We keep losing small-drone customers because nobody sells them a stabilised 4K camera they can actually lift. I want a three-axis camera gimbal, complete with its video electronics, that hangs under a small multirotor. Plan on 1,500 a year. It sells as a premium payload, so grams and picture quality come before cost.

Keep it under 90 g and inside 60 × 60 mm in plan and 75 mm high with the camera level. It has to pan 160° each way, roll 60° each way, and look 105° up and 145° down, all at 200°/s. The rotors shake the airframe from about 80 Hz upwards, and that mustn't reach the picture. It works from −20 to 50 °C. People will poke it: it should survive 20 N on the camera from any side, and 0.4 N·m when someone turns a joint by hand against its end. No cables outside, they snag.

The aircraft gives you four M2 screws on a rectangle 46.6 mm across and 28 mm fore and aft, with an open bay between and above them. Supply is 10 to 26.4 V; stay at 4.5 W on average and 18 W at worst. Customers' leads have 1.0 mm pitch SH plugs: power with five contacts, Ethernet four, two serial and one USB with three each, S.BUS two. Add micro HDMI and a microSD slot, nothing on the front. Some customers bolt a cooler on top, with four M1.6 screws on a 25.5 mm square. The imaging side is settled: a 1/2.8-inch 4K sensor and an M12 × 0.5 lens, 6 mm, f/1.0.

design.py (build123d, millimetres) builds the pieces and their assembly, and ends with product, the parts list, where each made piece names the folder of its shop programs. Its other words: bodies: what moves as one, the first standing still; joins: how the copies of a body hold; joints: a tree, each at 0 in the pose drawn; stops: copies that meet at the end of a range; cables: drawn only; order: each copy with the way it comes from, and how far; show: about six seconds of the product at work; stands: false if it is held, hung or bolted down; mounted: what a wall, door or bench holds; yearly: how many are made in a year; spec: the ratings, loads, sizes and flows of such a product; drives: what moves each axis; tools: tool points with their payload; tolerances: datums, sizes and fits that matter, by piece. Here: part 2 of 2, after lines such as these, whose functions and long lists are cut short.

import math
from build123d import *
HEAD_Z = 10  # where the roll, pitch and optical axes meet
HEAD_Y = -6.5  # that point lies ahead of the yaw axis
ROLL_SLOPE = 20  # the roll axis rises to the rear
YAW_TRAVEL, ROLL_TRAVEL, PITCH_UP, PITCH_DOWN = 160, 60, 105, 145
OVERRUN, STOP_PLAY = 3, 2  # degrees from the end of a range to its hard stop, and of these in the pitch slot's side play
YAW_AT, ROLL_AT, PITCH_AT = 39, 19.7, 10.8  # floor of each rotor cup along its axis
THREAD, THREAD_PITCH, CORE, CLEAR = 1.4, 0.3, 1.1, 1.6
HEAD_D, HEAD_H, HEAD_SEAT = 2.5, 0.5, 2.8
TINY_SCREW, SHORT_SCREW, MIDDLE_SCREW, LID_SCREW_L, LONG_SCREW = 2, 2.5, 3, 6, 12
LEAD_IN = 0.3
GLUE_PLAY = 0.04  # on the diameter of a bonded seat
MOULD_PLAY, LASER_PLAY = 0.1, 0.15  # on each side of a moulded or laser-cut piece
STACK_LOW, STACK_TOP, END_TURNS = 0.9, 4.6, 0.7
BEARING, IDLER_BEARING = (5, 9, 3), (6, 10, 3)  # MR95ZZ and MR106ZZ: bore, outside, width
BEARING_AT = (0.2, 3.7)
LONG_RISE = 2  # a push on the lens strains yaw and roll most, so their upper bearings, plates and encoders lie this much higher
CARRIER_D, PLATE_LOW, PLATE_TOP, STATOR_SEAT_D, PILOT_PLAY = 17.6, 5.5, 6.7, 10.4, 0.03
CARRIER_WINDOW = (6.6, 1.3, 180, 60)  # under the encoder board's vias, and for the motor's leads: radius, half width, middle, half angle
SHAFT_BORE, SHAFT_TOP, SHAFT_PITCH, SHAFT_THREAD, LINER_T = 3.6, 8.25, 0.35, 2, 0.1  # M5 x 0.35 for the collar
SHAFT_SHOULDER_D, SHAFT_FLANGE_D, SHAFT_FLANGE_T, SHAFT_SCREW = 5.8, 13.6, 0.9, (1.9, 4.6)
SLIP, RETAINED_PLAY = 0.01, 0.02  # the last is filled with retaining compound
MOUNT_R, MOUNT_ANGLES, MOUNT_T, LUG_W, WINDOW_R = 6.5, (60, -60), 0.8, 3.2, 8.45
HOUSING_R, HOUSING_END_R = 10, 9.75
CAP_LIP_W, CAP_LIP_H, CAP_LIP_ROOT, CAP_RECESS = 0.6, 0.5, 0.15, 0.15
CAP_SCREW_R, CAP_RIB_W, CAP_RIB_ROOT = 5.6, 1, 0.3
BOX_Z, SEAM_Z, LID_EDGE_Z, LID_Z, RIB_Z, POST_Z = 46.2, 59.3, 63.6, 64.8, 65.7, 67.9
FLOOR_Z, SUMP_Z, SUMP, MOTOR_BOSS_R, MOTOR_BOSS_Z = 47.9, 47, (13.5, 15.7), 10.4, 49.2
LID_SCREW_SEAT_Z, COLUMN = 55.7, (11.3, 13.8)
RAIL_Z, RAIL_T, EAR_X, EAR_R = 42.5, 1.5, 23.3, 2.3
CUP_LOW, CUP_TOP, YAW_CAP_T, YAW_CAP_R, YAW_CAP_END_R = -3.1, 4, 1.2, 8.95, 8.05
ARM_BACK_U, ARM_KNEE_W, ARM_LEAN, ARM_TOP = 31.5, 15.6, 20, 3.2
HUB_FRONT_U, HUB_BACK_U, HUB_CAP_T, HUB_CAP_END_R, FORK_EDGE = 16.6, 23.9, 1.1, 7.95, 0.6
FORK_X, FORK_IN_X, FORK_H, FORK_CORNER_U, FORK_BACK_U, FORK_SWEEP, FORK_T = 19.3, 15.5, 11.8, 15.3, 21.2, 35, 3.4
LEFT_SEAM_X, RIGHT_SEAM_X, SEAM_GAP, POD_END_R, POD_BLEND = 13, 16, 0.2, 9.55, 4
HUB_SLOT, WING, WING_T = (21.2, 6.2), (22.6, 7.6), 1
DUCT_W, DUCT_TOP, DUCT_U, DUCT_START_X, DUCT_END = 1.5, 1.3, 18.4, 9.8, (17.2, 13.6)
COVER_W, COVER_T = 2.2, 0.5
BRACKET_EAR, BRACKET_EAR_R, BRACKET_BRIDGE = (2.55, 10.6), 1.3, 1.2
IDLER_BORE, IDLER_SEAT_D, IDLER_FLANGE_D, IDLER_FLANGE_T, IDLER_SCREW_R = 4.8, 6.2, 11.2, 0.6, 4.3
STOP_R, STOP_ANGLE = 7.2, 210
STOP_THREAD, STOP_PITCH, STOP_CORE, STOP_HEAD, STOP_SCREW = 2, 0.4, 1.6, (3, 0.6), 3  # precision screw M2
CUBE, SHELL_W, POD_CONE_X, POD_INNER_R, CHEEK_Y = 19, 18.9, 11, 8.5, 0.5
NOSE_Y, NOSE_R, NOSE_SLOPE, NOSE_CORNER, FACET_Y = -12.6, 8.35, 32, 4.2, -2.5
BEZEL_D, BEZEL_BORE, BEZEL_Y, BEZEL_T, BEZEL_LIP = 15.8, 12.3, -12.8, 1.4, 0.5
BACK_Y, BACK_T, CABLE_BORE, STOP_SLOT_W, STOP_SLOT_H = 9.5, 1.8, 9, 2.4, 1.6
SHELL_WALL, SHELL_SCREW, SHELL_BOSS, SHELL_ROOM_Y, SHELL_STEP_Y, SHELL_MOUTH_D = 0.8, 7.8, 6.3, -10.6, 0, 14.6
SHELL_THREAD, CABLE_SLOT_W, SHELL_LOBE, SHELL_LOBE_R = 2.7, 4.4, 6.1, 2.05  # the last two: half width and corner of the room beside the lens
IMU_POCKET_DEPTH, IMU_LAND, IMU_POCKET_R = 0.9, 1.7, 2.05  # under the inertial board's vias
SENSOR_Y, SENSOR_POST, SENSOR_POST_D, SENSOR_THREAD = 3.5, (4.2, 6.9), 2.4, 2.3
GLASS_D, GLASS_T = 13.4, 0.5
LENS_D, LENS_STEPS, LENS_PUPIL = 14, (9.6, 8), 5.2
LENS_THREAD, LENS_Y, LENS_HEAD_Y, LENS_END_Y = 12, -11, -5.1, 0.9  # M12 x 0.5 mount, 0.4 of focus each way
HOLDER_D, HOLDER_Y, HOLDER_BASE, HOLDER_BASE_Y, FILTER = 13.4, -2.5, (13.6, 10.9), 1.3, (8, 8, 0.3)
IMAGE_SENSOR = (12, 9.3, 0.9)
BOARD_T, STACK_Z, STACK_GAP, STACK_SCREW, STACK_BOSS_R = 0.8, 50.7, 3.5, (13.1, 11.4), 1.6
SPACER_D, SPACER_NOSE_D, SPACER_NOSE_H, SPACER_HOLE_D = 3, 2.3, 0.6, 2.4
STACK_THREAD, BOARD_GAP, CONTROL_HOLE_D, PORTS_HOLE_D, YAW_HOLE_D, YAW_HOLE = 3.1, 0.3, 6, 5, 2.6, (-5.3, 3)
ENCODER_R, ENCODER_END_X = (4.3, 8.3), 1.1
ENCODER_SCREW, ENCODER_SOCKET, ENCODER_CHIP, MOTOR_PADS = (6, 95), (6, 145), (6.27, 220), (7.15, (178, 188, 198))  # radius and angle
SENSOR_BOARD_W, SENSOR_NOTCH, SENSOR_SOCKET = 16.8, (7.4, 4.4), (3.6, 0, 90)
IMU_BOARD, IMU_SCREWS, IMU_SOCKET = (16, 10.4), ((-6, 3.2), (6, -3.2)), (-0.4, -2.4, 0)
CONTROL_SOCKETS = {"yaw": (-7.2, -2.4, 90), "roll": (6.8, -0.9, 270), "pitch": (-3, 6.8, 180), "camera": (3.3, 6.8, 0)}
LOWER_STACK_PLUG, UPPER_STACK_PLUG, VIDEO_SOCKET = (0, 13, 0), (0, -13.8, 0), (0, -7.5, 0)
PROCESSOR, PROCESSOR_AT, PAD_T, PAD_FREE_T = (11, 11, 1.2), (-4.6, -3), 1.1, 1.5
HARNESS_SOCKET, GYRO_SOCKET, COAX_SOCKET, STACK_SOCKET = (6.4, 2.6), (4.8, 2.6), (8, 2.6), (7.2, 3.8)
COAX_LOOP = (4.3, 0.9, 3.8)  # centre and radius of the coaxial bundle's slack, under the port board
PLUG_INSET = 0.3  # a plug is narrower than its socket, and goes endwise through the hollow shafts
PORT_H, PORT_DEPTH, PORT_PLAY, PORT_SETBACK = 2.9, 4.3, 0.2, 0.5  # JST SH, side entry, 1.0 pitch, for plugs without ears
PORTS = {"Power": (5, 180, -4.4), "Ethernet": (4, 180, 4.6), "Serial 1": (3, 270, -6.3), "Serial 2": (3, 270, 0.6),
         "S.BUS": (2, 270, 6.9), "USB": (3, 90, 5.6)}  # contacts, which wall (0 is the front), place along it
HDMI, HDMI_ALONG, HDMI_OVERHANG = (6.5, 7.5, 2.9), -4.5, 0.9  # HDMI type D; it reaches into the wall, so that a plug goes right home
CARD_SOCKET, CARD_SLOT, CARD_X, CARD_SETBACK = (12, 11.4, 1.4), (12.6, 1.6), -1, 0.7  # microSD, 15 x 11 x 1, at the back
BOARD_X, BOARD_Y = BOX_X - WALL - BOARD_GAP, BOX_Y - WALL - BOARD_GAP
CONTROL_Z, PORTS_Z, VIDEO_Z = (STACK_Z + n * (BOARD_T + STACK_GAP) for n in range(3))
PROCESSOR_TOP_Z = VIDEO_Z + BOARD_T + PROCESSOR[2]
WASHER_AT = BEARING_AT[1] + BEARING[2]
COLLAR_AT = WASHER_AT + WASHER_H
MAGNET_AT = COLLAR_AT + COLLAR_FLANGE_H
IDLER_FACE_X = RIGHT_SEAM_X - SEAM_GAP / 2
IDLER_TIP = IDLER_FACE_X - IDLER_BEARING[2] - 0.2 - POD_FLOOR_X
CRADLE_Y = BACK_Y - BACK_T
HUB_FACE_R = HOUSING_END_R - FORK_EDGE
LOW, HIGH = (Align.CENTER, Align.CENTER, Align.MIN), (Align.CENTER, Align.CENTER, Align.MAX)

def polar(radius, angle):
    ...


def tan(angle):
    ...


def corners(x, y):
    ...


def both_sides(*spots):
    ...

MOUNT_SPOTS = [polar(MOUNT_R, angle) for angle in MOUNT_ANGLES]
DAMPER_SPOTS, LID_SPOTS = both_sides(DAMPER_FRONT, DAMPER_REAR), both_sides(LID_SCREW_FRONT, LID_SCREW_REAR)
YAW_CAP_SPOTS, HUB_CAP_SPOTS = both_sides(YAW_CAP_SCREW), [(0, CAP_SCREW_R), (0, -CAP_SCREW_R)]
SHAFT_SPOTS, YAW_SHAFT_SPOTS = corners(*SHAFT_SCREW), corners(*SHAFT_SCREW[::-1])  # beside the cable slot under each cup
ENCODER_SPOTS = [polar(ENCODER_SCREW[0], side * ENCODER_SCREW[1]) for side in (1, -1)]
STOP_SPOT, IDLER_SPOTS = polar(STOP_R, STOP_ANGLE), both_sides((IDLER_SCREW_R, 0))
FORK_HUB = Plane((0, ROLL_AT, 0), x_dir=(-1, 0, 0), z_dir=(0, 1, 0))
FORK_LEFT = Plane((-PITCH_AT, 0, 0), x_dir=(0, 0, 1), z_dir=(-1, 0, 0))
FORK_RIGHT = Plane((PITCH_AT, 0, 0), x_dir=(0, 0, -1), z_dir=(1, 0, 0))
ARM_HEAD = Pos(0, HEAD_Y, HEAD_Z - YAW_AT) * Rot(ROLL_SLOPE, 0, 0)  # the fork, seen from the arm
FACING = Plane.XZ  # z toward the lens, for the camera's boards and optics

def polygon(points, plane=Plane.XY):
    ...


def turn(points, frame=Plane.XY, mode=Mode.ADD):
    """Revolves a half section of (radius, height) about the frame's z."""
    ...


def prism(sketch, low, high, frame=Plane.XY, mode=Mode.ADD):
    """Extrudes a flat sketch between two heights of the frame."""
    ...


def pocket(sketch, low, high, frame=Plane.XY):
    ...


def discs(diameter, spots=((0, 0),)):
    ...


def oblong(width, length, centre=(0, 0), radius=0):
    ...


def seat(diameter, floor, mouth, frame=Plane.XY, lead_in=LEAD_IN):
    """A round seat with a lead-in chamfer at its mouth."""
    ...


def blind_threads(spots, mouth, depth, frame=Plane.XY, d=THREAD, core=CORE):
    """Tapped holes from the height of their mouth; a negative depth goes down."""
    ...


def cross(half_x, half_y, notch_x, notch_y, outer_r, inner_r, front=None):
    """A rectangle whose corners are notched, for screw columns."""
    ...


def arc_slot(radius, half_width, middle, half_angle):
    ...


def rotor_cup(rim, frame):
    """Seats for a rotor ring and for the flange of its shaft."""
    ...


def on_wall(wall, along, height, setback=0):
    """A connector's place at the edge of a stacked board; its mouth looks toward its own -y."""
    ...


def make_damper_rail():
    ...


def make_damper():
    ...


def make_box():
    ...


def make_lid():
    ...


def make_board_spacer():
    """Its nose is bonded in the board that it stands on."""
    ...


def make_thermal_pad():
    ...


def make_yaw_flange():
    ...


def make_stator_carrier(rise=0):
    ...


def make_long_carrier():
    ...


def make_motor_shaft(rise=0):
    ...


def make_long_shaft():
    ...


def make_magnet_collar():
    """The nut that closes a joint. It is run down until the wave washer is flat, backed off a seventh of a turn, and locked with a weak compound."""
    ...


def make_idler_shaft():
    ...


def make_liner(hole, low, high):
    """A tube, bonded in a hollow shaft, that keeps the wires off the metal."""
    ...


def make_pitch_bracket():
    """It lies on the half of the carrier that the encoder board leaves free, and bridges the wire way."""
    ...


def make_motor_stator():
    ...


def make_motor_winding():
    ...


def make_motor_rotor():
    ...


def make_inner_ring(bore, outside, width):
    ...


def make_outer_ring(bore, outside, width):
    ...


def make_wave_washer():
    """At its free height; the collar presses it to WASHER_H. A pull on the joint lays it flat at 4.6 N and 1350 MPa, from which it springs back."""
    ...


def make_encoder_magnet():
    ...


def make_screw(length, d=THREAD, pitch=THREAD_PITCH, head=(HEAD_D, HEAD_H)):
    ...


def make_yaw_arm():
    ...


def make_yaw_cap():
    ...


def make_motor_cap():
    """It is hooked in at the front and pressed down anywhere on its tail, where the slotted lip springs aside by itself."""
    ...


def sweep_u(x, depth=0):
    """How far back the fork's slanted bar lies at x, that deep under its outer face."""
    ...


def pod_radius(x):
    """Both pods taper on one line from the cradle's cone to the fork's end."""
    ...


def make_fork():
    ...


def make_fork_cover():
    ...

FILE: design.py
def make_hub_cap():
    with BuildPart() as cap:
        turn([(0, 0), (HUB_FACE_R, 0), (HUB_CAP_END_R, HUB_CAP_T), (0, HUB_CAP_T)])
        prism(oblong(*WING, radius=2.5), 0, WING_T)  # wings over the cable slot
        for side in (-1, 1):  # locating ribs
            prism(oblong(HUB_SLOT[0] / 2, CAP_RIB_W, (0, side * ((HUB_SLOT[1] - CAP_RIB_W) / 2 - MOULD_PLAY)), 0.4), -CAP_LIP_H, 0)
        roots = cap.edges().filter_by(Axis.X).filter_by(lambda edge: abs(edge.center().Z) < 1e-6)
        fillet(roots.sort_by(lambda edge: abs(edge.center().Y))[:2], CAP_RIB_ROOT)
        pocket(discs(CLEAR, HUB_CAP_SPOTS), 0, HUB_CAP_T)
        pocket(discs(HEAD_SEAT, HUB_CAP_SPOTS), HUB_CAP_T - HEAD_H, HUB_CAP_T)
    return cap.part


# ---- Cradle and camera
STOP_SLOT_MIDDLE = STOP_ANGLE + ROLL_SLOPE - (PITCH_DOWN - PITCH_UP) / 2


def stop_slot():
    return arc_slot(STOP_R, STOP_SLOT_W / 2, STOP_SLOT_MIDDLE, (PITCH_UP + PITCH_DOWN) / 2 + OVERRUN - STOP_PLAY)


def imu_pocket():
    """All that lies under the inertial board, but for a land at each of its screws."""
    (half_x, half_y), (screw_x, screw_y) = (size / 2 + 0.3 for size in IMU_BOARD), IMU_SCREWS[0]
    left, low = screw_x + IMU_LAND, IMU_LAND - screw_y
    with BuildSketch() as sketch:
        with PolarLocations(0, 2):
            add(oblong(half_x - left, half_y - low, ((half_x + left) / 2, (half_y + low) / 2), IMU_POCKET_R))
    return sketch.sketch


def make_cradle():
    inner, left, right = CUBE / 2 - PITCH_AT, LEFT_SEAM_X - SEAM_GAP / 2, IDLER_FACE_X
    with BuildPart() as cradle:
        for frame, face in ((FORK_LEFT, left), (FORK_RIGHT, right)):
            turn([(0, inner), (POD_INNER_R, inner), (HOUSING_R, POD_CONE_X - PITCH_AT), (pod_radius(face), face - PITCH_AT), (0, face - PITCH_AT)], frame)
        pocket(oblong(2 * POD_CONE_X, 2 * CUBE), -CUBE, -CHEEK_Y, FACING)
        prism(oblong(2 * POD_CONE_X, CUBE), -BACK_Y, -CHEEK_Y, FACING)
        pocket(oblong(CUBE, CUBE), -CRADLE_Y, -CHEEK_Y, FACING)
        # motor and idler seats
        rotor_cup(left - PITCH_AT, FORK_LEFT)
        pocket(discs(CABLE_BORE), inner, 0, FORK_LEFT)
        seat(IDLER_BEARING[1] + RETAINED_PLAY, right - IDLER_BEARING[2] - PITCH_AT, right - PITCH_AT, FORK_RIGHT, 0.2)
        pocket(discs(CABLE_BORE), inner, right - PITCH_AT, FORK_RIGHT)
        pocket(stop_slot(), right - PITCH_AT - STOP_SLOT_H, right - PITCH_AT, FORK_RIGHT)
        # posts for the sensor board, screws for the inertial board and the shell
        prism(discs(SENSOR_POST_D, corners(*SENSOR_POST)), -CRADLE_Y, -SENSOR_Y - BOARD_T, FACING)
        blind_threads(corners(*SENSOR_POST), -SENSOR_Y - BOARD_T, -SENSOR_THREAD, FACING)
        pocket(imu_pocket(), -CRADLE_Y - IMU_POCKET_DEPTH, -CRADLE_Y, FACING)
        pocket(discs(THREAD, IMU_SCREWS), -BACK_Y, -CRADLE_Y, FACING)
        pocket(discs(CLEAR, corners(SHELL_SCREW, SHELL_SCREW)), -BACK_Y, -CRADLE_Y, FACING)
        pocket(discs(HEAD_SEAT, corners(SHELL_SCREW, SHELL_SCREW)), -BACK_Y, HEAD_H - BACK_Y, FACING)
    return cradle.part


def make_camera_shell():
    half, room = SHELL_W / 2, SHELL_W / 2 - SHELL_WALL
    with BuildPart() as shell:
        prism(oblong(SHELL_W, SHELL_W), -CRADLE_Y, -NOSE_Y, FACING)
        turn([(NOSE_R, -NOSE_Y), (SHELL_W, -NOSE_Y - (SHELL_W - NOSE_R) * tan(NOSE_SLOPE)), (SHELL_W, -NOSE_Y)], FACING, Mode.SUBTRACT)
        corner, bevel = half * math.sqrt(2), (2 * half - NOSE_CORNER) / math.sqrt(2)
        for angle in range(45, 360, 90):
            radial = Plane((0, 0, 0), x_dir=(polar(1, angle)[0], 0, polar(1, angle)[1]), z_dir=(-polar(1, angle)[1], 0, polar(1, angle)[0]))
            pocket(polygon([(corner, 0), (bevel, FACET_Y), (bevel, NOSE_Y), (corner, NOSE_Y)]), -half, half, radial)
        seat(BEZEL_D + GLUE_PLAY, -BEZEL_Y - BEZEL_T, -NOSE_Y, FACING, 0.15)
        # inside
        pocket(discs(SHELL_MOUTH_D), 0, -NOSE_Y, FACING)
        pocket(cross(room, room, SHELL_BOSS, SHELL_BOSS, 1.55, 0.7), -CRADLE_Y, -SHELL_STEP_Y, FACING)
        pocket(cross(room, room, SHELL_LOBE, SHELL_LOBE, SHELL_LOBE_R, 0.4), -SHELL_STEP_Y, -SHELL_ROOM_Y, FACING)
        pocket(oblong(4 * SHELL_WALL, CABLE_SLOT_W, (half, 0)), -CRADLE_Y, -SHELL_STEP_Y, FACING)
        blind_threads(corners(SHELL_SCREW, SHELL_SCREW), -CRADLE_Y, SHELL_THREAD, FACING)
    return shell.part


def make_lens_bezel():
    rim, bore, glass, top = BEZEL_D / 2, BEZEL_BORE / 2, (GLASS_D + 0.1) / 2, BEZEL_T
    with BuildPart() as bezel:
        turn([(glass, 0), (rim - 0.2, 0), (rim, 0.2), (rim, top - 0.15), (rim - 0.15, top), (bore + 0.15, top), (bore, top - 0.15),
              (bore, top - BEZEL_LIP), (glass, top - BEZEL_LIP)])
    return bezel.part


def make_lens_window():
    with BuildPart() as window:
        Cylinder(GLASS_D / 2, GLASS_T, align=HIGH)
    return window.part


def make_lens_barrel():
    front, head, end = -LENS_Y, -LENS_HEAD_Y, -LENS_END_Y
    (first, second), pupil = (d / 2 for d in LENS_STEPS), LENS_PUPIL / 2
    with BuildPart() as barrel:
        turn([(LENS_THREAD / 2, end), (LENS_THREAD / 2, head), (LENS_D / 2, head), (LENS_D / 2, front), (BEZEL_BORE / 2, front),
              (first, front - 0.3), (first, front - 0.5), (second, front - 0.6), (second, front - 0.8), (pupil, front - 1.2),
              (pupil, front - 1.6), (second, front - 1.6), (second, end + 0.4), (second - 0.5, end + 0.4), (second - 0.5, end)])
    return barrel.part


def make_lens_optics():
    front, end, r, pupil = -LENS_Y - 1.6, 0.4 - LENS_END_Y, LENS_STEPS[1] / 2, LENS_PUPIL / 2
    with BuildPart() as optics:
        with BuildSketch(Plane.XZ):
            with BuildLine():
                Polyline((0, front + 1.1), (0, end), (r, end), (r, front), (pupil, front), (pupil, front + 0.4))
                TangentArc((0, front + 1.1), (pupil, front + 0.4), tangent=(1, 0))
            make_face()
        revolve(axis=Axis.Z)
    return optics.part


def make_lens_holder():
    with BuildPart() as holder:
        prism(oblong(*HOLDER_BASE, radius=0.5), -SENSOR_Y, -HOLDER_BASE_Y)
        prism(discs(HOLDER_D), -HOLDER_BASE_Y - 0.4, -HOLDER_Y)
        pocket(discs(LENS_THREAD), -HOLDER_BASE_Y, -HOLDER_Y)
        pocket(oblong(FILTER[0] - 1, FILTER[1] - 1), -SENSOR_Y, 0)
        pocket(oblong(IMAGE_SENSOR[0] + 0.4, IMAGE_SENSOR[1] + 0.4), -SENSOR_Y, -HOLDER_BASE_Y - 0.6)
    return holder.part


def make_block(width, length, height):
    """A chip or filter, to its outer sizes."""
    with BuildPart() as block:
        Box(width, length, height, align=LOW)
    return block.part


# ---- Boards and connectors
def make_stack_board(screw_hole, *cable_holes):
    with BuildPart() as board:
        prism(cross(BOARD_X, BOARD_Y, COLUMN[0] - BOARD_GAP, COLUMN[1] - BOARD_GAP, 1.3, 1.2), 0, BOARD_T)
        pocket(discs(screw_hole, corners(*STACK_SCREW)), 0, BOARD_T)
        for diameter, centre in cable_holes:
            pocket(discs(diameter, [centre]), 0, BOARD_T)
    return board.part


def make_control_board():
    return make_stack_board(SPACER_HOLE_D, (CONTROL_HOLE_D, (0, 0)), (YAW_HOLE_D, YAW_HOLE))


def make_port_board():
    return make_stack_board(SPACER_HOLE_D, (PORTS_HOLE_D, (0, 0)))


def make_video_board():
    return make_stack_board(CLEAR)


def make_encoder_board():
    inner, outer = ENCODER_R
    with BuildPart() as board:
        with BuildSketch() as half_ring:
            Circle(outer)
            Circle(inner, mode=Mode.SUBTRACT)
            with Locations((ENCODER_END_X, 0)):
                Rectangle(outer, 3 * outer, align=(Align.MIN, Align.CENTER), mode=Mode.SUBTRACT)
            fillet(half_ring.vertices().group_by(Axis.X)[-1], 0.5)
        extrude(amount=BOARD_T)
        pocket(discs(CLEAR, ENCODER_SPOTS), 0, BOARD_T)
    return board.part


def make_sensor_board():
    half, notch = SENSOR_BOARD_W / 2, SHELL_BOSS - 0.2
    with BuildPart() as board:
        prism(cross(half, half, notch, notch, 1.4, 0.7), 0, BOARD_T)
        pocket(oblong(4, SENSOR_NOTCH[1], (SENSOR_NOTCH[0] + 2, 0), 0.5), 0, BOARD_T)
        with BuildSketch():  # the screws' slots are open to the edge
            with Locations(*corners(SENSOR_POST[0], half)):
                SlotCenterToCenter(2 * (half - SENSOR_POST[1]), CLEAR, rotation=90)
        extrude(amount=BOARD_T, mode=Mode.SUBTRACT)
        fillet([edge for edge in board.edges().filter_by(Axis.Z) if abs(edge.center().Y) > half - 0.2], 0.3)
    return board.part


def make_inertial_board():
    with BuildPart() as board:
        prism(oblong(*IMU_BOARD, radius=1), 0, BOARD_T)
        pocket(discs(CLEAR, IMU_SCREWS), 0, BOARD_T)
    return board.part


def make_socket(length, width, height=0.6):
    """A board connector's half with the recess."""
    with BuildPart() as socket:
        Box(length, width, height, align=LOW)
        pocket(oblong(length - 1, width - 1), 0.2, height)
    return socket.part


def make_plug(length, width, socket_h=0.6, mated_h=1):
    """The half that enters it, drawn from the socket's foot."""
    with BuildPart() as plug:
        prism(oblong(length, width - 2 * PLUG_INSET), socket_h, mated_h)
        prism(oblong(length - 1, width - 1), 0.2, socket_h)
    return plug.part


def make_wire_port(pins):
    with BuildPart() as port:
        prism(oblong(pins + 2, PORT_DEPTH, (0, PORT_DEPTH / 2)), 0, PORT_H)
        pocket(oblong(pins + 0.9, PORT_DEPTH - 1, (0, PORT_DEPTH / 2 - 0.5)), 0.5, PORT_H - 0.5)
        with Locations((0, PORT_DEPTH - 1, PORT_H * 0.6)):
            with GridLocations(1, 1, pins, 1):
                Box(0.2, 2, 0.5, align=(Align.CENTER, Align.MAX, Align.CENTER))
    return port.part


def make_video_port():
    width, depth, height = HDMI
    mouth = [(-width / 2, 0), (width / 2, 0), (width / 2, 0.9 - height), (width / 2 - 0.9, -height), (0.9 - width / 2, -height), (-width / 2, 0.9 - height)]
    with BuildPart() as port:
        prism(polygon(mouth), -depth, 0, FACING)
        pocket(offset(polygon(mouth), -0.3, kind=Kind.INTERSECTION, mode=Mode.PRIVATE), 2 - depth, 0, FACING)
        prism(oblong(width - 2.2, 0.6, (0, -height * 0.45)), 2 - depth, -0.8, FACING)
    return port.part


def make_card_socket():
    width, depth, height = CARD_SOCKET
    with BuildPart() as socket:
        prism(oblong(width, depth, (0, depth / 2)), 0, height)
        pocket(oblong(width - 0.8, depth - 0.6, (0, depth / 2 - 0.3)), 0.2, height - 0.15)
    return socket.part


# ---- Where everything stands
WORLD = Location()
ARM = Pos(0, 0, YAW_AT)
FORK = ARM * ARM_HEAD
CAMERA = Pos(0, HEAD_Y, HEAD_Z)
OPTICS = CAMERA * FACING.location
MOTORS = YAW, ROLL, PITCH = ARM, FORK * FORK_HUB.location, FORK * FORK_LEFT.location
IDLER = FORK * FORK_RIGHT.location
HUB_CAP = ROLL * Pos(0, 0, HUB_FRONT_U - ROLL_AT) * Rot(0, 180, 0)
FLIP = Rot(0, 180, 0)
CONTROL_TOP, PORTS_TOP, VIDEO_TOP = (Pos(0, 0, z + BOARD_T) for z in (CONTROL_Z, PORTS_Z, VIDEO_Z))
RISES = (LONG_RISE, LONG_RISE, 0)
UPPER_ENDS = [motor * Pos(0, 0, rise) for motor, rise in zip(MOTORS, RISES)]  # of each motor, from its upper bearing on
ENCODER_TOPS = [end * Pos(0, 0, PLATE_TOP + BOARD_T) for end in UPPER_ENDS]
SENSOR_TOP, IMU_TOP = OPTICS * Pos(0, 0, -SENSOR_Y), OPTICS * Pos(0, 0, BOARD_T - CRADLE_Y)
ENCODER_SOCKET_AT = (*polar(*ENCODER_SOCKET), ENCODER_SOCKET[1] + 90)


def on_top(board, spot):
    return board * Pos(*spot[:2]) * Rot(0, 0, spot[2])


def underneath(board, spot):
    return on_top(board, spot) * Pos(0, 0, -BOARD_T) * FLIP


HARNESS_ENDS = [on_top(board, ENCODER_SOCKET_AT) for board in ENCODER_TOPS] + [on_top(CONTROL_TOP, CONTROL_SOCKETS[joint]) for joint in ("yaw", "roll", "pitch")]
GYRO_ENDS = [on_top(IMU_TOP, IMU_SOCKET), on_top(CONTROL_TOP, CONTROL_SOCKETS["camera"])]
COAX_ENDS = [underneath(SENSOR_TOP, SENSOR_SOCKET), underneath(VIDEO_TOP, VIDEO_SOCKET)]
STACK_JOINTS = [on_top(CONTROL_TOP, LOWER_STACK_PLUG), on_top(PORTS_TOP, UPPER_STACK_PLUG)]


def port_places(pins):
    return [on_wall(wall, along, PORTS_Z + BOARD_T, PORT_SETBACK) for count, wall, along in PORTS.values() if count == pins]


if __name__ == "__main__":
    tiny, short, middle, lid_screw, long = (make_screw(length) for length in (TINY_SCREW, SHORT_SCREW, MIDDLE_SCREW, LID_SCREW_L, LONG_SCREW))
    rail, damper, spacer, cap, cover = make_damper_rail(), make_damper(), make_board_spacer(), make_motor_cap(), make_fork_cover()
    carrier, shaft, collar, washer, magnet = make_long_carrier(), make_long_shaft(), make_magnet_collar(), make_wave_washer(), make_encoder_magnet()
    stator, winding, rotor, encoder = make_motor_stator(), make_motor_winding(), make_motor_rotor(), make_encoder_board()
    inner_ring, outer_ring = make_inner_ring(*BEARING), make_outer_ring(*BEARING)
    bearing_seats = [frame * Pos(0, 0, height) for frames in zip(MOTORS, UPPER_ENDS) for frame, height in zip(frames, BEARING_AT)]
    idler_seat = IDLER * Pos(0, 0, IDLER_FACE_X - IDLER_BEARING[2] - PITCH_AT)
    assembly = Compound(children=[
        Pos(0, 0, RAIL_Z + RAIL_T) * FLIP * rail,  # Damper rail-1
        Pos(0, 0, RAIL_Z) * rail,  # Damper rail-2
        *[Pos(*spot, RAIL_Z) * damper for spot in DAMPER_SPOTS],  # Damper
        Pos(0, 0, BOX_Z) * make_box(),  # Box-1
        Pos(0, 0, SEAM_Z) * make_lid(),  # Lid-1
        *[Pos(*spot, LID_SCREW_SEAT_Z) * FLIP * lid_screw for spot in LID_SPOTS],  # Lid screw
        Pos(0, 0, CONTROL_Z) * make_control_board(),  # Control board-1
        Pos(0, 0, PORTS_Z) * make_port_board(),  # Port board-1
        Pos(0, 0, VIDEO_Z) * make_video_board(),  # Video board-1
        *[board * Pos(*spot) * spacer for board in (CONTROL_TOP, PORTS_TOP) for spot in corners(*STACK_SCREW)],  # Board spacer
        *[VIDEO_TOP * Pos(*spot) * long for spot in corners(*STACK_SCREW)],  # Stack screw
        *[place * make_socket(*STACK_SOCKET, 2.2) for place in STACK_JOINTS],  # Stack socket
        *[place * make_plug(*STACK_SOCKET, 2.2, STACK_GAP) for place in STACK_JOINTS],  # Stack plug
        *[place * make_wire_port(5) for place in port_places(5)],  # Power port
        *[place * make_wire_port(4) for place in port_places(4)],  # Ethernet port
        *[place * make_wire_port(3) for place in port_places(3)],  # Serial port
        *[place * make_wire_port(2) for place in port_places(2)],  # Radio port
        on_wall(90, HDMI_ALONG, VIDEO_Z, -HDMI_OVERHANG) * make_video_port(),  # Video port-1
        on_wall(180, -CARD_X, VIDEO_Z + BOARD_T, CARD_SETBACK) * make_card_socket(),  # Card socket-1
        VIDEO_TOP * Pos(*PROCESSOR_AT) * make_block(*PROCESSOR),  # Video processor-1
        Pos(*PROCESSOR_AT, PROCESSOR_TOP_Z) * make_thermal_pad(),  # Thermal pad-1
        YAW * make_yaw_flange(),  # Yaw flange-1
        *[Pos(*spot, MOTOR_BOSS_Z) * middle for spot in MOUNT_SPOTS],  # Flange screw
        ARM * make_yaw_arm(),  # Yaw arm-1
        ARM * make_yaw_cap(),  # Yaw cap-1
        FORK * make_fork(),  # Fork-1
        HUB_CAP * make_hub_cap(),  # Hub cap-1
        *[ARM * Pos(*spot, CUP_LOW - YAW_CAP_T + HEAD_H) * FLIP * short for spot in YAW_CAP_SPOTS],  # Cap screw
        *[HUB_CAP * Pos(*spot, HUB_CAP_T - HEAD_H) * short for spot in HUB_CAP_SPOTS],  # Cap screw
        FORK * Pos(0, 0, COVER_T - FORK_H / 2) * FLIP * cover,  # Fork cover-1
        FORK * Pos(0, 0, -FORK_H / 2) * cover,  # Fork cover-2
        ROLL * Pos(0, 0, ARM_BACK_U - ROLL_AT) * cap,  # Motor cap-1
        *[pod * Pos(0, 0, FORK_X - PITCH_AT) * cap for pod in (PITCH, IDLER)],  # Motor cap
        *[motor * carrier for motor in (YAW, ROLL)],  # Long carrier
        PITCH * make_stator_carrier(),  # Stator carrier-1
        *[motor * stator for motor in MOTORS],  # Motor stator
        *[motor * winding for motor in MOTORS],  # Motor winding
        *[motor * rotor for motor in MOTORS],  # Motor rotor
        *[frame * shaft for frame in (YAW * Rot(0, 0, 90), ROLL)],  # Long shaft
        PITCH * make_motor_shaft(),  # Motor shaft-1
        *[motor * Pos(*spot, -HEAD_H) * tiny for motor, spots in ((YAW, YAW_SHAFT_SPOTS), (ROLL, SHAFT_SPOTS)) for spot in spots],  # Shaft screw
        *[motor * make_liner(SHAFT_BORE, -SHAFT_FLANGE_T, SHAFT_TOP + LONG_RISE) for motor in (YAW, ROLL)],  # Shaft liner
        *[place * inner_ring for place in bearing_seats],  # Bearing inner ring
        *[place * outer_ring for place in bearing_seats],  # Bearing outer ring
        *[end * Pos(0, 0, WASHER_AT) * washer for end in UPPER_ENDS],  # Wave washer
        *[end * collar for end in UPPER_ENDS],  # Magnet collar
        *[end * Pos(0, 0, MAGNET_AT) * magnet for end in UPPER_ENDS],  # Encoder magnet
        *[end * Pos(0, 0, PLATE_TOP) * encoder for end in UPPER_ENDS],  # Encoder board
        *[board * Pos(*spot) * tiny for board in ENCODER_TOPS for spot in ENCODER_SPOTS],  # Encoder screw
        *[end * Pos(*spot, PLATE_TOP + MOUNT_T) * tiny for end in UPPER_ENDS[1:] for spot in MOUNT_SPOTS],  # Motor screw
        PITCH * Pos(0, 0, PLATE_TOP) * make_pitch_bracket(),  # Pitch bracket-1
        *[PITCH * Pos(*spot, PLATE_TOP + MOUNT_T) * short for spot in both_sides(BRACKET_EAR)],  # Bracket screw
        IDLER * Pos(0, 0, PLATE_TOP) * make_idler_shaft(),  # Idler shaft-1
        *[IDLER * Pos(*spot, PLATE_TOP + IDLER_FLANGE_T) * tiny for spot in IDLER_SPOTS],  # Idler screw
        IDLER * Pos(0, 0, PLATE_TOP) * make_liner(IDLER_BORE, IDLER_TIP, IDLER_FLANGE_T - LEAD_IN),  # Idler liner-1
        idler_seat * make_inner_ring(*IDLER_BEARING),  # Idler inner ring-1
        idler_seat * make_outer_ring(*IDLER_BEARING),  # Idler outer ring-1
        IDLER * Pos(*STOP_SPOT, PLATE_TOP) * make_screw(STOP_SCREW, STOP_THREAD, STOP_PITCH, STOP_HEAD),  # Stop screw-1
        CAMERA * make_cradle(),  # Cradle-1
        CAMERA * make_camera_shell(),  # Camera shell-1
        *[OPTICS * Pos(*spot, HEAD_H - BACK_Y) * FLIP * middle for spot in corners(SHELL_SCREW, SHELL_SCREW)],  # Shell screw
        OPTICS * Pos(0, 0, -BEZEL_Y - BEZEL_T) * make_lens_bezel(),  # Lens bezel-1
        OPTICS * Pos(0, 0, -BEZEL_Y - BEZEL_LIP) * make_lens_window(),  # Lens window-1
        OPTICS * make_lens_barrel(),  # Lens barrel-1
        OPTICS * make_lens_optics(),  # Lens optics-1
        OPTICS * make_lens_holder(),  # Lens holder-1
        OPTICS * Pos(0, 0, -HOLDER_BASE_Y - 0.6 - FILTER[2]) * make_block(*FILTER),  # Infrared filter-1
        SENSOR_TOP * make_block(*IMAGE_SENSOR),  # Image sensor-1
        SENSOR_TOP * Pos(0, 0, -BOARD_T) * make_sensor_board(),  # Sensor board-1
        IMU_TOP * Pos(0, 0, -BOARD_T) * make_inertial_board(),  # Inertial board-1
        *[SENSOR_TOP * Pos(*spot) * short for spot in corners(*SENSOR_POST)],  # Board screw
        *[IMU_TOP * Pos(*spot) * short for spot in IMU_SCREWS],  # Board screw
        *[place * make_socket(*HARNESS_SOCKET) for place in HARNESS_ENDS],  # Harness socket
        *[place * make_plug(*HARNESS_SOCKET) for place in HARNESS_ENDS],  # Harness plug
        *[place * make_socket(*GYRO_SOCKET) for place in GYRO_ENDS],  # Gyro socket
        *[place * make_plug(*GYRO_SOCKET) for place in GYRO_ENDS],  # Gyro plug
        *[place * make_socket(*COAX_SOCKET) for place in COAX_ENDS],  # Coax socket
        *[place * make_plug(*COAX_SOCKET) for place in COAX_ENDS],  # Coax plug
    ])


# ---- The product
def spot(frame, *point):
    return [round(v, 3) for v in (frame * Pos(*point)).position]


def way(frame, *direction):
    return [round(v, 5) for v in ((frame * Pos(*direction)).position - frame.position).normalized()]


def copies(name, *numbers):
    return [f"{name}-{n}" for n in numbers]


def put(names, frame=WORLD, side=1, travel=12):
    """A step of assembly, along the frame's z."""
    return {"put": [names] if isinstance(names, str) else names, "from": way(frame, 0, 0, side), "travel": travel}


def group(name, first, *steps):
    return {"group": name, "steps": [{"put": [first]}, *steps]}


def bearing(n):
    return [f"Bearing inner ring-{n}", f"Bearing outer ring-{n}"]


CARRIERS, SHAFTS = [*copies("Long carrier", 1, 2), "Stator carrier-1"], [*copies("Long shaft", 1, 2), "Motor shaft-1"]


def motor_group(name, n, *more):
    """Made up on the bench; last, the motor's leads are soldered into the encoder board."""
    frame = MOTORS[n - 1]
    return group(name, CARRIERS[n - 1], put([f"Motor stator-{n}", f"Motor winding-{n}"], frame, -1), put(bearing(2 * n - 1), frame, -1),
                 put(bearing(2 * n), frame), put(f"@encoder {n}", frame), put(copies("Encoder screw", 2 * n - 1, 2 * n), frame), *more)


def rotor_steps(n, *screws):
    names = [SHAFTS[n - 1], *[copies("Shaft screw", *screws)] * bool(screws), f"Motor rotor-{n}"]
    return [put(name, MOTORS[n - 1], travel=20) for name in names]


def closing_steps(n):
    return [put(name, MOTORS[n - 1], travel=20) for name in (f"Wave washer-{n}", f"@collar {n}", f"Harness plug-{n}")]

def stator_side(n):
    names = ("Motor stator", "Motor winding", "Encoder board", "Harness socket", "Harness plug")
    return [CARRIERS[n - 1], *(f"{name}-{n}" for name in names), *copies("Bearing outer ring", 2 * n - 1, 2 * n), *copies("Encoder screw", 2 * n - 1, 2 * n)]


def rotor_side(n):
    names = ("Motor rotor", "Wave washer", "Magnet collar", "Encoder magnet")
    return [SHAFTS[n - 1], *(f"{name}-{n}" for name in names), *copies("Bearing inner ring", 2 * n - 1, 2 * n)]


def motor_joins(n, cup):
    return [*[[part, CARRIERS[n - 1], "glue"] for part in (f"Motor stator-{n}", *copies("Bearing outer ring", 2 * n - 1, 2 * n))],
            [f"Motor rotor-{n}", cup, "glue"], [f"Encoder magnet-{n}", f"Magnet collar-{n}", "glue"], [f"Harness socket-{n}", f"Encoder board-{n}", "solder"],
            [f"Magnet collar-{n}", SHAFTS[n - 1], "glue"]]  # a weak thread lock


def made(name, material, finish, **more):
    return {name: {"folder": name.lower().replace(" ", "_"), "material": material, "finish": finish, **more}}


def bought(name, what, material, finish, grams, **more):
    return {name: {"bought": what, "material": material, "finish": finish, "grams": grams, **more}}


def thread(male, d, pitch, start, end):
    return [{"male": male, "d": d, "pitch": pitch, "from": [0, 0, start], "to": [0, 0, end]}]


def shaft_thread(rise):
    return thread(True, BEARING[0], SHAFT_PITCH, SHAFT_TOP + rise, SHAFT_TOP + rise - SHAFT_THREAD)


def screws(length, *names):
    what = f"precision pan head screw M1.4 x {length}, cross recess, nylon patch"
    grams = round(0.015 + 0.01 * length, 3)
    return {name: bought(name, what, "steel", "blackened steel", grams, threads=thread(True, THREAD, THREAD_PITCH, 0, -length))[name] for name in names}


def run(body, frame, *stations):
    """Part of a cable's way: each station is a point and the heading there."""
    return [[body, spot(frame, *station[:3]), way(frame, *station[3:])] for station in stations]


def along_the_arm(d, x, y, lane):
    """Down the yaw shaft at x, y, and under the arm's cover in a lane that far from the middle."""
    bend, low, lean = 3 * d, CUP_LOW + d / 2 + 0.1, tan(ARM_LEAN)
    return (run("base", YAW, (x, y, SHAFT_TOP + LONG_RISE, 0, 0, -1))
            + run("arm", YAW, (x, y, low + bend, 0, 0, -1), (x, y + bend, low, 0, 1, 0), (lane, 7.2, low, 0, 1, 0))
            + run("arm", UPPER_ENDS[1], (-lane, 17.5, 5.7, 0, -1, lean), (-lane, 13, 7.4, 0, -1, lean)))


def into_the_roll_shaft(d, x, y):
    bend, high = 3 * d, ARM_BACK_U - ROLL_AT + CAP_RECESS - d / 2 - 0.1
    return run("arm", ROLL, (x, 6.8, high, 0, -1, 0), (x, y + bend, high, 0, -1, 0), (x, y, high - bend, 0, 0, -1))


def along_the_fork(side, w):
    """From the roll shaft through the duct to the room under a pod's cap."""
    heading = (side, -tan(FORK_SWEEP), 0)
    return run("fork", FORK, (-0.7 * side, 20.9, w, 0, -1, 0), (2.9 * side, 17.3, w, side, 0, 0), (9.6 * side, DUCT_U, w, side, 0, 0),
               (13 * side, sweep_u(13, FORK_T / 2), w, *heading), (15.9 * side, sweep_u(15.9, FORK_T / 2), w, *heading),
               (17.45 * side, 13.2, w, side * 0.3, -1, 0))


def through_the_idler(w):
    return run("fork", FORK, (18.8, 6.6, w, 0, -1, 0), (18.8, 2.6, w, 0, -1, 0), (15.2, -1, w, -1, 0, 0))


def from_control(name, x, y):
    """From the side of a plug on the control board toward the yaw shaft."""
    plug_x, plug_y, _ = CONTROL_SOCKETS[name]
    edge = 1 - (HARNESS_SOCKET[1] / 2 - PLUG_INSET) / math.hypot(plug_x, plug_y)
    return run("base", CONTROL_TOP, (plug_x * edge, plug_y * edge, 1, x - plug_x, y - plug_y, 0))


def round_the_loop(angle):
    (x, y, radius), (out_x, out_y) = COAX_LOOP, polar(1, angle)
    return x + radius * out_x, y + radius * out_y, STACK_GAP - 1, out_y, -out_x, 0


def to_encoder(body, motor):
    """From the wire way straight into the end of the encoder board's plug."""
    (x, y), along = ENCODER_SOCKET_AT[:2], polar(1, ENCODER_SOCKET_AT[2])
    return run(body, motor, (x - along[0] * HARNESS_SOCKET[0] / 2, y - along[1] * HARNESS_SOCKET[0] / 2, PLATE_TOP + BOARD_T + 0.6, *along, 0))


def motor_leads(body, motor, rise):
    """Each goes from the winding through the carrier's window into its plated hole in the encoder board."""
    (pad_r, pad_angles), coil_r, coil_top, board = MOTOR_PADS, CARRIER_WINDOW[0], STACK_TOP + END_TURNS, PLATE_TOP + rise
    return [cable(LEAD_D, "copper", run(body, motor, (*polar(coil_r, angle), coil_top, *polar(pad_r - coil_r, angle), board - coil_top),
                                        (*polar(pad_r, angle), board, *polar(pad_r - coil_r, angle), board - coil_top))) for angle in pad_angles]


COAX_D, GYRO_HARNESS_D, JOINT_HARNESS_D, LEAD_D = 1.2, 0.7, 1, 0.2


def cable(d, finish, *parts):
    return {"d": d, "finish": finish, "through": [station for part in parts for station in part]}


ALLOY, STRONG_ALLOY, SHEET_ALLOY, STAINLESS = "aluminium 6061-T6", "aluminium 7075-T6", "aluminium 5052-H32", "stainless steel 303"
BRASS, RUBBER = "brass C360", "silicone"  # of 40 Shore A
GREY, GREY_PLASTIC = "#48484b anodised aluminium", "#48484b plastic"
MOTOR = "frameless brushless gimbal motor 1404, 12 slots 14 poles, 8 V 12 ohm, 0.006 N m"  # 0.9 W at that torque, 5.3 W at 0.015 N m
LENS = "camera lens M12 x 0.5, 6 mm f/1.0"
HARNESS_JOINT, GYRO_JOINT = "keyed connector 16 way, 0.4 pitch, 0.3 A a contact", "keyed connector 8 way, 0.4 pitch"
COAX_JOINT, STACK_JOINT = "micro-coaxial connector 20 way, 0.4 pitch", "stacking connector 20 way, 3.5 high"
BEARING_NAME, IDLER_BEARING_NAME = "shielded ball bearing MR95ZZ 5 x 9 x 3", "shielded ball bearing MR106ZZ 6 x 10 x 3"
FOUR, SIX, EIGHT = range(1, 5), range(1, 7), range(1, 9)
WIRE_PORTS = ["Power port-1", "Ethernet port-1", *copies("Serial port", 1, 2, 3), "Radio port-1"]

product = {
    "name": "Three-axis camera gimbal for drones",
    "yearly": 1500,
    "pieces": {
        **made("Damper rail", SHEET_ALLOY, GREY), **made("Damper", RUBBER, "#303032 rubber"),
        **made("Box", ALLOY, GREY), **made("Lid", ALLOY, GREY), **made("Yaw flange", ALLOY, GREY),
        **made("Yaw arm", STRONG_ALLOY, GREY), **made("Fork", STRONG_ALLOY, GREY), **made("Fork cover", SHEET_ALLOY, GREY),
        **made("Cradle", ALLOY, GREY), **made("Camera shell", ALLOY, GREY), **made("Lens bezel", ALLOY, GREY),
        **made("Yaw cap", "PC-ABS", GREY_PLASTIC), **made("Hub cap", "PC-ABS", GREY_PLASTIC), **made("Motor cap", "PA6", GREY_PLASTIC),
        **made("Long carrier", STRONG_ALLOY, "aluminium"), **made("Stator carrier", STRONG_ALLOY, "aluminium"), **made("Board spacer", ALLOY, "aluminium"),
        **made("Long shaft", STRONG_ALLOY, "aluminium", threads=shaft_thread(LONG_RISE)), **made("Motor shaft", STRONG_ALLOY, "aluminium", threads=shaft_thread(0)),
        **made("Magnet collar", BRASS, "brass", threads=thread(False, BEARING[0], SHAFT_PITCH, SHAFT_TOP, COLLAR_AT)),
        **made("Idler shaft", STAINLESS, "stainless steel"),
        **made("Pitch bracket", SHEET_ALLOY, "aluminium"),
        **made("Control board", "FR4", "green"), **made("Port board", "FR4", "green"), **made("Video board", "FR4", "green"),
        **made("Encoder board", "FR4", "green"), **made("Sensor board", "FR4", "green"), **made("Inertial board", "FR4", "green"),
        **bought("Motor stator", MOTOR, "laminated silicon steel", "steel", 1.36), **bought("Motor winding", MOTOR, "copper", "copper", 0.95),
        **bought("Motor rotor", MOTOR, "steel ring with neodymium magnets N45H", "blackened steel", 1.75),
        **bought("Bearing inner ring", BEARING_NAME, "bearing steel", "bright steel", 0.18),
        **bought("Bearing outer ring", BEARING_NAME, "bearing steel", "bright steel", 0.4),
        **bought("Idler inner ring", IDLER_BEARING_NAME, "bearing steel", "bright steel", 0.21),
        **bought("Idler outer ring", IDLER_BEARING_NAME, "bearing steel", "bright steel", 0.47),
        **bought("Wave washer", "wave spring washer 5.1 x 6.1 x 0.1, 0.3 high, 3.5 N at 0.15", "spring steel", "bright steel", 0.007, flexible=True),
        **bought("Encoder magnet", "ring magnet 8 x 6 x 1.2, magnetised across", "neodymium", "nickel", 0.2),
        **bought("Shaft liner", "polyimide tube 3.56 x 0.1 wall", "polyimide", "#c8801e plastic", 0.017),
        **bought("Idler liner", "polyimide tube 4.76 x 0.1 wall", "polyimide", "#c8801e plastic", 0.011),
        **bought("Lens barrel", LENS, "aluminium", "black plastic", 1.9, threads=thread(True, LENS_THREAD, 0.5, -LENS_END_Y, -LENS_HEAD_Y)),
        **bought("Lens optics", LENS, "glass", "#2c3038 glass", 1.1),
        # the holder is of metal, like the barrel, so that the focus stays set in heat and cold
        **bought("Lens holder", "lens holder M12 x 0.5, black anodised", "aluminium", "black anodised aluminium", 0.58,
                 threads=thread(False, LENS_THREAD, 0.5, -HOLDER_BASE_Y, -HOLDER_Y)),
        **bought("Lens window", "coated cover glass 13.4 x 0.5", "glass", "clear", 0.18),
        **bought("Infrared filter", "infrared cut filter 8 x 8 x 0.3", "glass", "clear", 0.05),
        **bought("Image sensor", "CMOS image sensor chip 1/2.8 inch, 3840 x 2160, 0.3 W", "ceramic", "#2e2c36 plastic", 0.25),
        **bought("Video processor", "4K video processor chip with memory, BGA 169, 2 W", "epoxy", "black plastic", 0.3),
        **bought("Thermal pad", "thermal pad 10 x 10 x 1.5, 6 W/mK", "silicone", "#7f9fc4 rubber", 0.4),
        **bought("Power port", "JST SH socket 5 way, side entry", "PA6", "white plastic", 0.09),
        **bought("Ethernet port", "JST SH socket 4 way, side entry", "PA6", "white plastic", 0.08),
        **bought("Serial port", "JST SH socket 3 way, side entry", "PA6", "white plastic", 0.06),  # the third carries USB
        **bought("Radio port", "JST SH socket 2 way, side entry", "PA6", "white plastic", 0.05),
        **bought("Video port", "micro HDMI socket, type D", "stainless steel 304", "nickel", 0.3),
        **bought("Card socket", "microSD card socket, push-pull", "stainless steel 304", "nickel", 0.25),
        **bought("Stack socket", STACK_JOINT + ", socket", "PA6", "#d8cfb4 plastic", 0.06),
        **bought("Stack plug", STACK_JOINT + ", header", "PA6", "#d8cfb4 plastic", 0.06),
        **bought("Harness socket", HARNESS_JOINT + ", socket", "PA6", "black plastic", 0.015),
        **bought("Harness plug", HARNESS_JOINT + ", plug on its harness", "PA6", "#d8cfb4 plastic", 0.05),
        **bought("Gyro socket", GYRO_JOINT + ", socket", "PA6", "black plastic", 0.01),
        **bought("Gyro plug", GYRO_JOINT + ", plug on its harness", "PA6", "#d8cfb4 plastic", 0.04),
        **bought("Coax socket", COAX_JOINT + ", socket", "PA6", "black plastic", 0.02),
        **bought("Coax plug", COAX_JOINT + ", plug on its harness", "PA6", "nickel", 0.06),
        **bought("Stop screw", f"precision pan head screw M2 x {STOP_SCREW}, cross recess, nylon patch", "steel", "blackened steel", 0.09,
                 threads=thread(True, STOP_THREAD, STOP_PITCH, 0, -STOP_SCREW)),
        **screws(TINY_SCREW, "Motor screw", "Shaft screw", "Encoder screw", "Idler screw"), **screws(SHORT_SCREW, "Cap screw", "Board screw", "Bracket screw"),
        **screws(MIDDLE_SCREW, "Flange screw", "Shell screw"), **screws(LID_SCREW_L, "Lid screw"), **screws(LONG_SCREW, "Stack screw"),
    },
    "bodies": {
        "base": ["Box-1", "Lid-1", "Yaw flange-1", *stator_side(1)],
        "arm": ["Yaw arm-1", "Yaw cap-1", "Motor cap-1", "Shaft liner-1", *copies("Cap screw", 1, 2), *copies("Motor screw", 1, 2),
                *copies("Shaft screw", *FOUR), *rotor_side(1), *stator_side(2)],
        "fork": ["Fork-1", "Hub cap-1", "Pitch bracket-1", "Idler shaft-1", "Idler liner-1", "Idler inner ring-1", "Stop screw-1", "Shaft liner-2",
                 *copies("Fork cover", 1, 2), *copies("Motor cap", 2, 3), *copies("Cap screw", 3, 4), *copies("Motor screw", 3, 4),
                 *copies("Bracket screw", 1, 2), *copies("Idler screw", 1, 2), *copies("Shaft screw", 5, 6, 7, 8), *rotor_side(2), *stator_side(3)],
        "camera": ["Cradle-1", "Camera shell-1", "Idler outer ring-1", "Lens bezel-1", "Lens window-1", "Lens barrel-1", "Lens optics-1",
                   "Lens holder-1", "Infrared filter-1", "Image sensor-1", "Sensor board-1", "Inertial board-1", "Gyro socket-1", "Gyro plug-1",
                   "Coax socket-1", "Coax plug-1", *copies("Shell screw", *FOUR), *copies("Board screw", *SIX), *rotor_side(3)],
    },
    "joins": [
        *[[f"Damper-{n}", plate, "snap"] for n in FOUR for plate in ("Box-1", f"Damper rail-{2 - n % 2}")],
        *motor_joins(1, "Yaw arm-1"), *motor_joins(2, "Fork-1"), *motor_joins(3, "Cradle-1"),
        ["Motor shaft-1", "Cradle-1", "glue"],  # by its flange; the fork's pods shut the cradle in
        ["Idler outer ring-1", "Cradle-1", "glue"], ["Idler inner ring-1", "Idler shaft-1", "glue"],  # the last with a weak compound
        ["Shaft liner-1", "Long shaft-1", "glue"], ["Shaft liner-2", "Long shaft-2", "glue"], ["Idler liner-1", "Idler shaft-1", "glue"],
        ["Motor cap-1", "Yaw arm-1", "snap"], *[[cap, "Fork-1", "snap"] for cap in copies("Motor cap", 2, 3)],
        *[[cover, "Fork-1", "glue"] for cover in copies("Fork cover", 1, 2)],  # a peelable adhesive
        ["Lens bezel-1", "Camera shell-1", "glue"], ["Lens window-1", "Lens bezel-1", "glue"],
        ["Lens holder-1", "Sensor board-1", "glue"], ["Infrared filter-1", "Lens holder-1", "glue"],
        ["Lens barrel-1", "Lens holder-1", "glue"],  # locks the thread once the lens is in focus
        *[[part, "Sensor board-1", "solder"] for part in ("Image sensor-1", "Coax socket-1")], ["Gyro socket-1", "Inertial board-1", "solder"],
        *[[part, "Control board-1", "solder"] for part in ["Stack socket-1", "Gyro socket-2", *copies("Harness socket", 4, 5, 6)]],
        *[[part, "Port board-1", "solder"] for part in ["Stack plug-1", "Stack socket-2", *WIRE_PORTS]],
        *[[part, "Video board-1", "solder"] for part in ("Stack plug-2", "Coax socket-2", "Video port-1", "Card socket-1", "Video processor-1")],
        *[[f"Board spacer-{n}", "Control board-1" if n in FOUR else "Port board-1", "glue"] for n in EIGHT],
        # the plugs hold by their contacts' spring force, and a dab of peelable glue relieves each cable
        *[[f"{kind} plug-{n}", f"{kind} socket-{n}", "press"] for kind, numbers in (("Harness", SIX), ("Gyro", (1, 2)), ("Coax", (1, 2))) for n in numbers],
        ["Thermal pad-1", "Lid-1", "glue"],  # it clings by its own tack
    ],
    "joints": [
        {"name": "yaw", "type": "hinge", "on": "base", "moves": "arm", "at": spot(YAW, 0, 0, 3), "axis": [0, 0, 1], "range": [-YAW_TRAVEL, YAW_TRAVEL]},
        {"name": "roll", "type": "hinge", "on": "arm", "moves": "fork", "at": spot(ROLL, 0, 0, 3), "axis": way(ROLL, 0, 0, 1), "range": [-ROLL_TRAVEL, ROLL_TRAVEL]},
        {"name": "pitch", "type": "hinge", "on": "fork", "moves": "camera", "at": spot(PITCH, 0, 0, 3), "axis": [1, 0, 0], "range": [-PITCH_UP, PITCH_DOWN]},
    ],
    "stops": [{"joint": joint, "at": end + math.copysign(OVERRUN, end), "between": pair} for joint, ends, pair in (
        ("yaw", (-YAW_TRAVEL, YAW_TRAVEL), ["Yaw arm-1", "Yaw flange-1"]), ("roll", (-ROLL_TRAVEL, ROLL_TRAVEL), ["Fork-1", "Yaw arm-1"]),
        ("pitch", (-PITCH_UP, PITCH_DOWN), ["Cradle-1", "Stop screw-1"])) for end in ends],
    "drives": [{"joint": joint, "by": [f"Motor stator-{n}", f"Motor rotor-{n}"], "rated": 0.006, "peak": 0.015, "speed": 200, "brake": False}
               for n, joint in enumerate(("yaw", "roll", "pitch"), 1)],
    "tools": [{"on": "Lens window-1", "at": spot(OPTICS, 0, 0, -BEZEL_Y - BEZEL_LIP), "payload_kg": 0}],  # the built-in camera is all that it carries
    # Supply: 10 to 26.4 V at the power port, 4.5 W mean, 18 W (1.8 A) at stall. On the port board: a 2 A fuse, a reverse-polarity switch,
    # and a suppressor that clamps at 33 V ahead of converters that stand 38 V.
    # 8 V 2 A, port board: three DRV8311 bridges on the control board, 0.77 A a phase at peak; the controller holds their sum to 1.8 A.
    # 5 V 1 A, port board: video board. 3.3 V 0.5 A, control board: controller, both inertial sensors and their heaters, three MA600A encoders.
    # 1.1 V 2 A, 1.8 V 0.5 A and 3.3 V 0.5 A, video board: processor's core; its memory and camera lines; card, flash and camera.
    # 2.8, 1.8 and 1.2 V, sensor board: image sensor.
    # Yaw, roll and pitch: one harness each from the control board to the encoder board, which takes the motor's leads. A phase has an
    # AWG 32 wire and three contacts (0.9 A); 3.3 V, two grounds and the four SPI lines are AWG 42.
    # Camera inertial sensor: a harness with a smaller plug. Image sensor: micro-coaxial bundle from the video board.
    # The gimbal has no brake, fan or stop button.
    "cables": [
        cable(COAX_D, "black rubber",
              run("base", VIDEO_TOP, (0, VIDEO_SOCKET[1] + COAX_SOCKET[1] / 2 - PLUG_INSET, -1.8, 0, 1, 0), (0, -4.7, -1.8, 0, 1, 0)),
              # a loop under the port board lets the video board be held clear while its plug is mated
              run("base", CONTROL_TOP, (0, -1.3, 4.6, 0, 0.45, -1), *(round_the_loop(angle) for angle in (145, 90, 0, -90))),
              along_the_arm(COAX_D, 0, -0.95, 0), into_the_roll_shaft(COAX_D, 0, -0.95), along_the_fork(1, 0.4), through_the_idler(0.4),
              run("camera", CAMERA, (11.6, 1, 0.3, -1, 1.1, 0), (8.4, 4.3, 0.2, -1, 1, 0), (SENSOR_SOCKET[0] + COAX_SOCKET[1] / 2 - PLUG_INSET, 5.3, 0, -1, 0, 0))),
        cable(GYRO_HARNESS_D, "blue plastic", from_control("camera", 0.3, 1), along_the_arm(GYRO_HARNESS_D, 0.3, 1, 1),
              into_the_roll_shaft(GYRO_HARNESS_D, -1, 0.2), along_the_fork(1, -0.6), through_the_idler(-0.6),
              run("camera", CAMERA, (11.2, 1.7, -0.8, -1, 1.3, 0), (6.4, 5.7, -1.5, -1, 0.3, -0.2),
                  (IMU_SOCKET[0] + GYRO_SOCKET[0] / 2, 6.1, IMU_SOCKET[1], -1, 0, 0))),
        cable(JOINT_HARNESS_D, "red plastic", from_control("pitch", -1.1, 0), along_the_arm(JOINT_HARNESS_D, -1.1, 0, -1.1),
              into_the_roll_shaft(JOINT_HARNESS_D, 1.1, 0), along_the_fork(-1, 0),
              run("fork", PITCH, (-0.7, 9.7, 8.05, -0.45, -1, 0.15)), to_encoder("fork", PITCH)),
        cable(JOINT_HARNESS_D, "yellow plastic", from_control("roll", 1.1, 0), along_the_arm(JOINT_HARNESS_D, 1.1, 0, 2)[:-1],
              run("arm", UPPER_ENDS[1], (-2, 13, 7.8, 0, -1, 0.3), (-2, 9.4, 8.15, 0, -1, 0)), to_encoder("arm", UPPER_ENDS[1])),
        cable(JOINT_HARNESS_D, "white plastic",
              run("base", CONTROL_TOP, (CONTROL_SOCKETS["yaw"][0], CONTROL_SOCKETS["yaw"][1] + HARNESS_SOCKET[0] / 2, 1, 0.85, 1, 0)),
              run("base", ENCODER_TOPS[0], (*ENCODER_SOCKET_AT[:2], 1, 0, 0, -1))),
        *[lead for body, motor, rise in zip(("base", "arm", "fork"), MOTORS, RISES) for lead in motor_leads(body, motor, rise)],
    ],
    # A plug is put at the step where it is mated. It comes on its harness, which is laid where the comments say
    "order": [
        *[group(f"encoder {n}", f"Encoder board-{n}", put(f"Harness socket-{n}", MOTORS[n - 1])) for n in (1, 2, 3)],
        *[group(f"collar {n}", f"Magnet collar-{n}", put(f"Encoder magnet-{n}", MOTORS[n - 1])) for n in (1, 2, 3)],
        motor_group("yaw motor", 1), motor_group("roll motor", 2),
        motor_group("pitch motor", 3, put("Pitch bracket-1", PITCH), put(copies("Motor screw", 3, 4), PITCH)),
        group("cradle", "Cradle-1", put(["Idler inner ring-1", "Idler outer ring-1"], IDLER)),
        group("inertial unit", "Inertial board-1", put("Gyro socket-1", OPTICS)),
        group("holder", "Lens holder-1", put("Infrared filter-1", OPTICS, -1)),
        group("camera module", "Sensor board-1", put("Image sensor-1", OPTICS), put("Coax socket-1", OPTICS, -1), put("@holder", OPTICS),
              put("Coax plug-1", OPTICS, -1)),  # mated in front of the open cradle, on the bundle's slack
        group("bezel", "Lens bezel-1", put("Lens window-1", OPTICS, -1)),
        group("shell", "Camera shell-1", put("@bezel", OPTICS)),
        group("head", "Fork-1", *rotor_steps(2, 5, 6, 7, 8), put("Shaft liner-2", ROLL),
              # With the hub still open, the coaxial bundle and the gyro and pitch harnesses go straight through the roll shaft, are laid
              # in slot and ducts, and hang out of the pods' outer ends. Then hub and ducts are closed.
              put("Hub cap-1", ROLL, -1, 30), put(copies("Cap screw", 3, 4), ROLL, -1, 30), put(copies("Fork cover", 1, 2), FORK, -1),
              # The cradle goes in empty, so that no cable crosses a seam.
              put("@cradle", ROLL, -1, 30), *rotor_steps(3), put("@pitch motor", PITCH), put(copies("Bracket screw", 1, 2), PITCH), *closing_steps(3),
              put("Idler shaft-1", IDLER), put(copies("Idler screw", 1, 2), IDLER), put("Idler liner-1", IDLER), put("Stop screw-1", IDLER),
              # The camera's two plugs go straight through the idler shaft into the open cradle, and the camera is built up there.
              put("@inertial unit", OPTICS, travel=25), put(copies("Board screw", 5, 6), OPTICS, travel=25), put("Gyro plug-1", OPTICS, travel=25),
              put("@camera module", OPTICS, travel=25), put(copies("Board screw", *FOUR), OPTICS, travel=25),
              put(["Lens barrel-1", "Lens optics-1"], OPTICS, travel=20), put("@shell", OPTICS, travel=25),
              # The camera is pitched straight down for its shell's screws, which a driver then reaches from above.
              {"put": copies("Shell screw", *FOUR), "path": [[0, MIDDLE_SCREW + 0.6, 0], [0, 0, -30]]},
              put("Motor cap-2", PITCH), put("Motor cap-3", IDLER)),
        group("arm", "Yaw arm-1", *rotor_steps(1, *FOUR), put("Shaft liner-1"), put("@roll motor", ROLL, -1, 30), put(copies("Motor screw", 1, 2), ROLL),
              put("@head", ROLL, -1, 40), *closing_steps(2),
              # The head's three cables, which washer and collar have passed over, and the roll harness are laid in the arm and through the yaw shaft.
              put("Motor cap-1", ROLL), {"put": ["Yaw cap-1"], "path": [[3 * step for step in way(ROLL, 0, 0, -1)], [0, -35, 0]]},
              put(copies("Cap screw", 1, 2), side=-1, travel=40)),
        group("controller", "Control board-1", put(["Stack socket-1", "Gyro socket-2", *copies("Harness socket", 4, 5, 6)]), put(copies("Board spacer", *FOUR))),
        group("ports", "Port board-1", put(["Stack socket-2", *WIRE_PORTS]), put("Stack plug-1", side=-1), put(copies("Board spacer", 5, 6, 7, 8))),
        group("video", "Video board-1", put(["Video processor-1", "Card socket-1"]), put(["Stack plug-2", "Coax socket-2", "Video port-1"], side=-1),
              put("Coax plug-2", side=-1)),
        group("lid", "Lid-1", put("Thermal pad-1", side=-1)),
        {"put": ["Box-1"]}, put("Yaw flange-1", side=-1), put("@yaw motor", side=-1), put(copies("Flange screw", 1, 2), travel=20),
        put("@arm", side=-1), *closing_steps(1),
        put("@controller"), put(["Gyro plug-2", *copies("Harness plug", 4, 5, 6)]), put("@ports"), put("@video"), put(copies("Stack screw", *FOUR), travel=15),
        put("@lid"), put(copies("Lid screw", *FOUR), side=-1, travel=16),
        put(copies("Damper", *FOUR), side=-1), put(copies("Damper rail", 1, 2), side=-1),
    ],
    "show": [
        {"move": {"yaw": 70, "pitch": 25}, "seconds": 1}, {"move": {"yaw": -100, "pitch": 45}, "seconds": 1.6},
        {"move": {"yaw": -20, "pitch": 90}, "seconds": 0.9}, {"move": {"yaw": 0, "pitch": 0, "roll": 40}, "seconds": 0.9},
        {"move": {"roll": -40, "pitch": -45}, "seconds": 1}, {"move": {"roll": 0, "pitch": 0}, "seconds": 0.7},
    ],
    "tolerances": {name: {"datums": [[SHAFT_SHOULDER_D / 2 - 0.2, 0, BEARING_AT[0]], [(BEARING[0] - SLIP) / 2, 0, BEARING_AT[1]]],
                          "features": [{"at": [(BEARING[0] - SLIP) / 2, 0, BEARING_AT[1]], "size": "js6"}]} for name in ("Long shaft", "Motor shaft")},
    "stands": False,
    "mounted": copies("Damper rail", 1, 2),
    "spec": {"grams": 69, "size": [51.2, 51.2, 67.9], "volts": 24, "watts": 4.5, "celsius": [-20, 50],
             "loads": [*({"on": "Camera shell-1", "newtons": 20, "way": push} for push in ([1, 0, 0], [0, 1, 0], [0, 0, -1])),  # a finger, or a knock of 40 g
                       *({"joint": joint, "newton_metres": 0.4} for joint in ("yaw", "roll", "pitch"))]},  # turned against its stop by hand
}
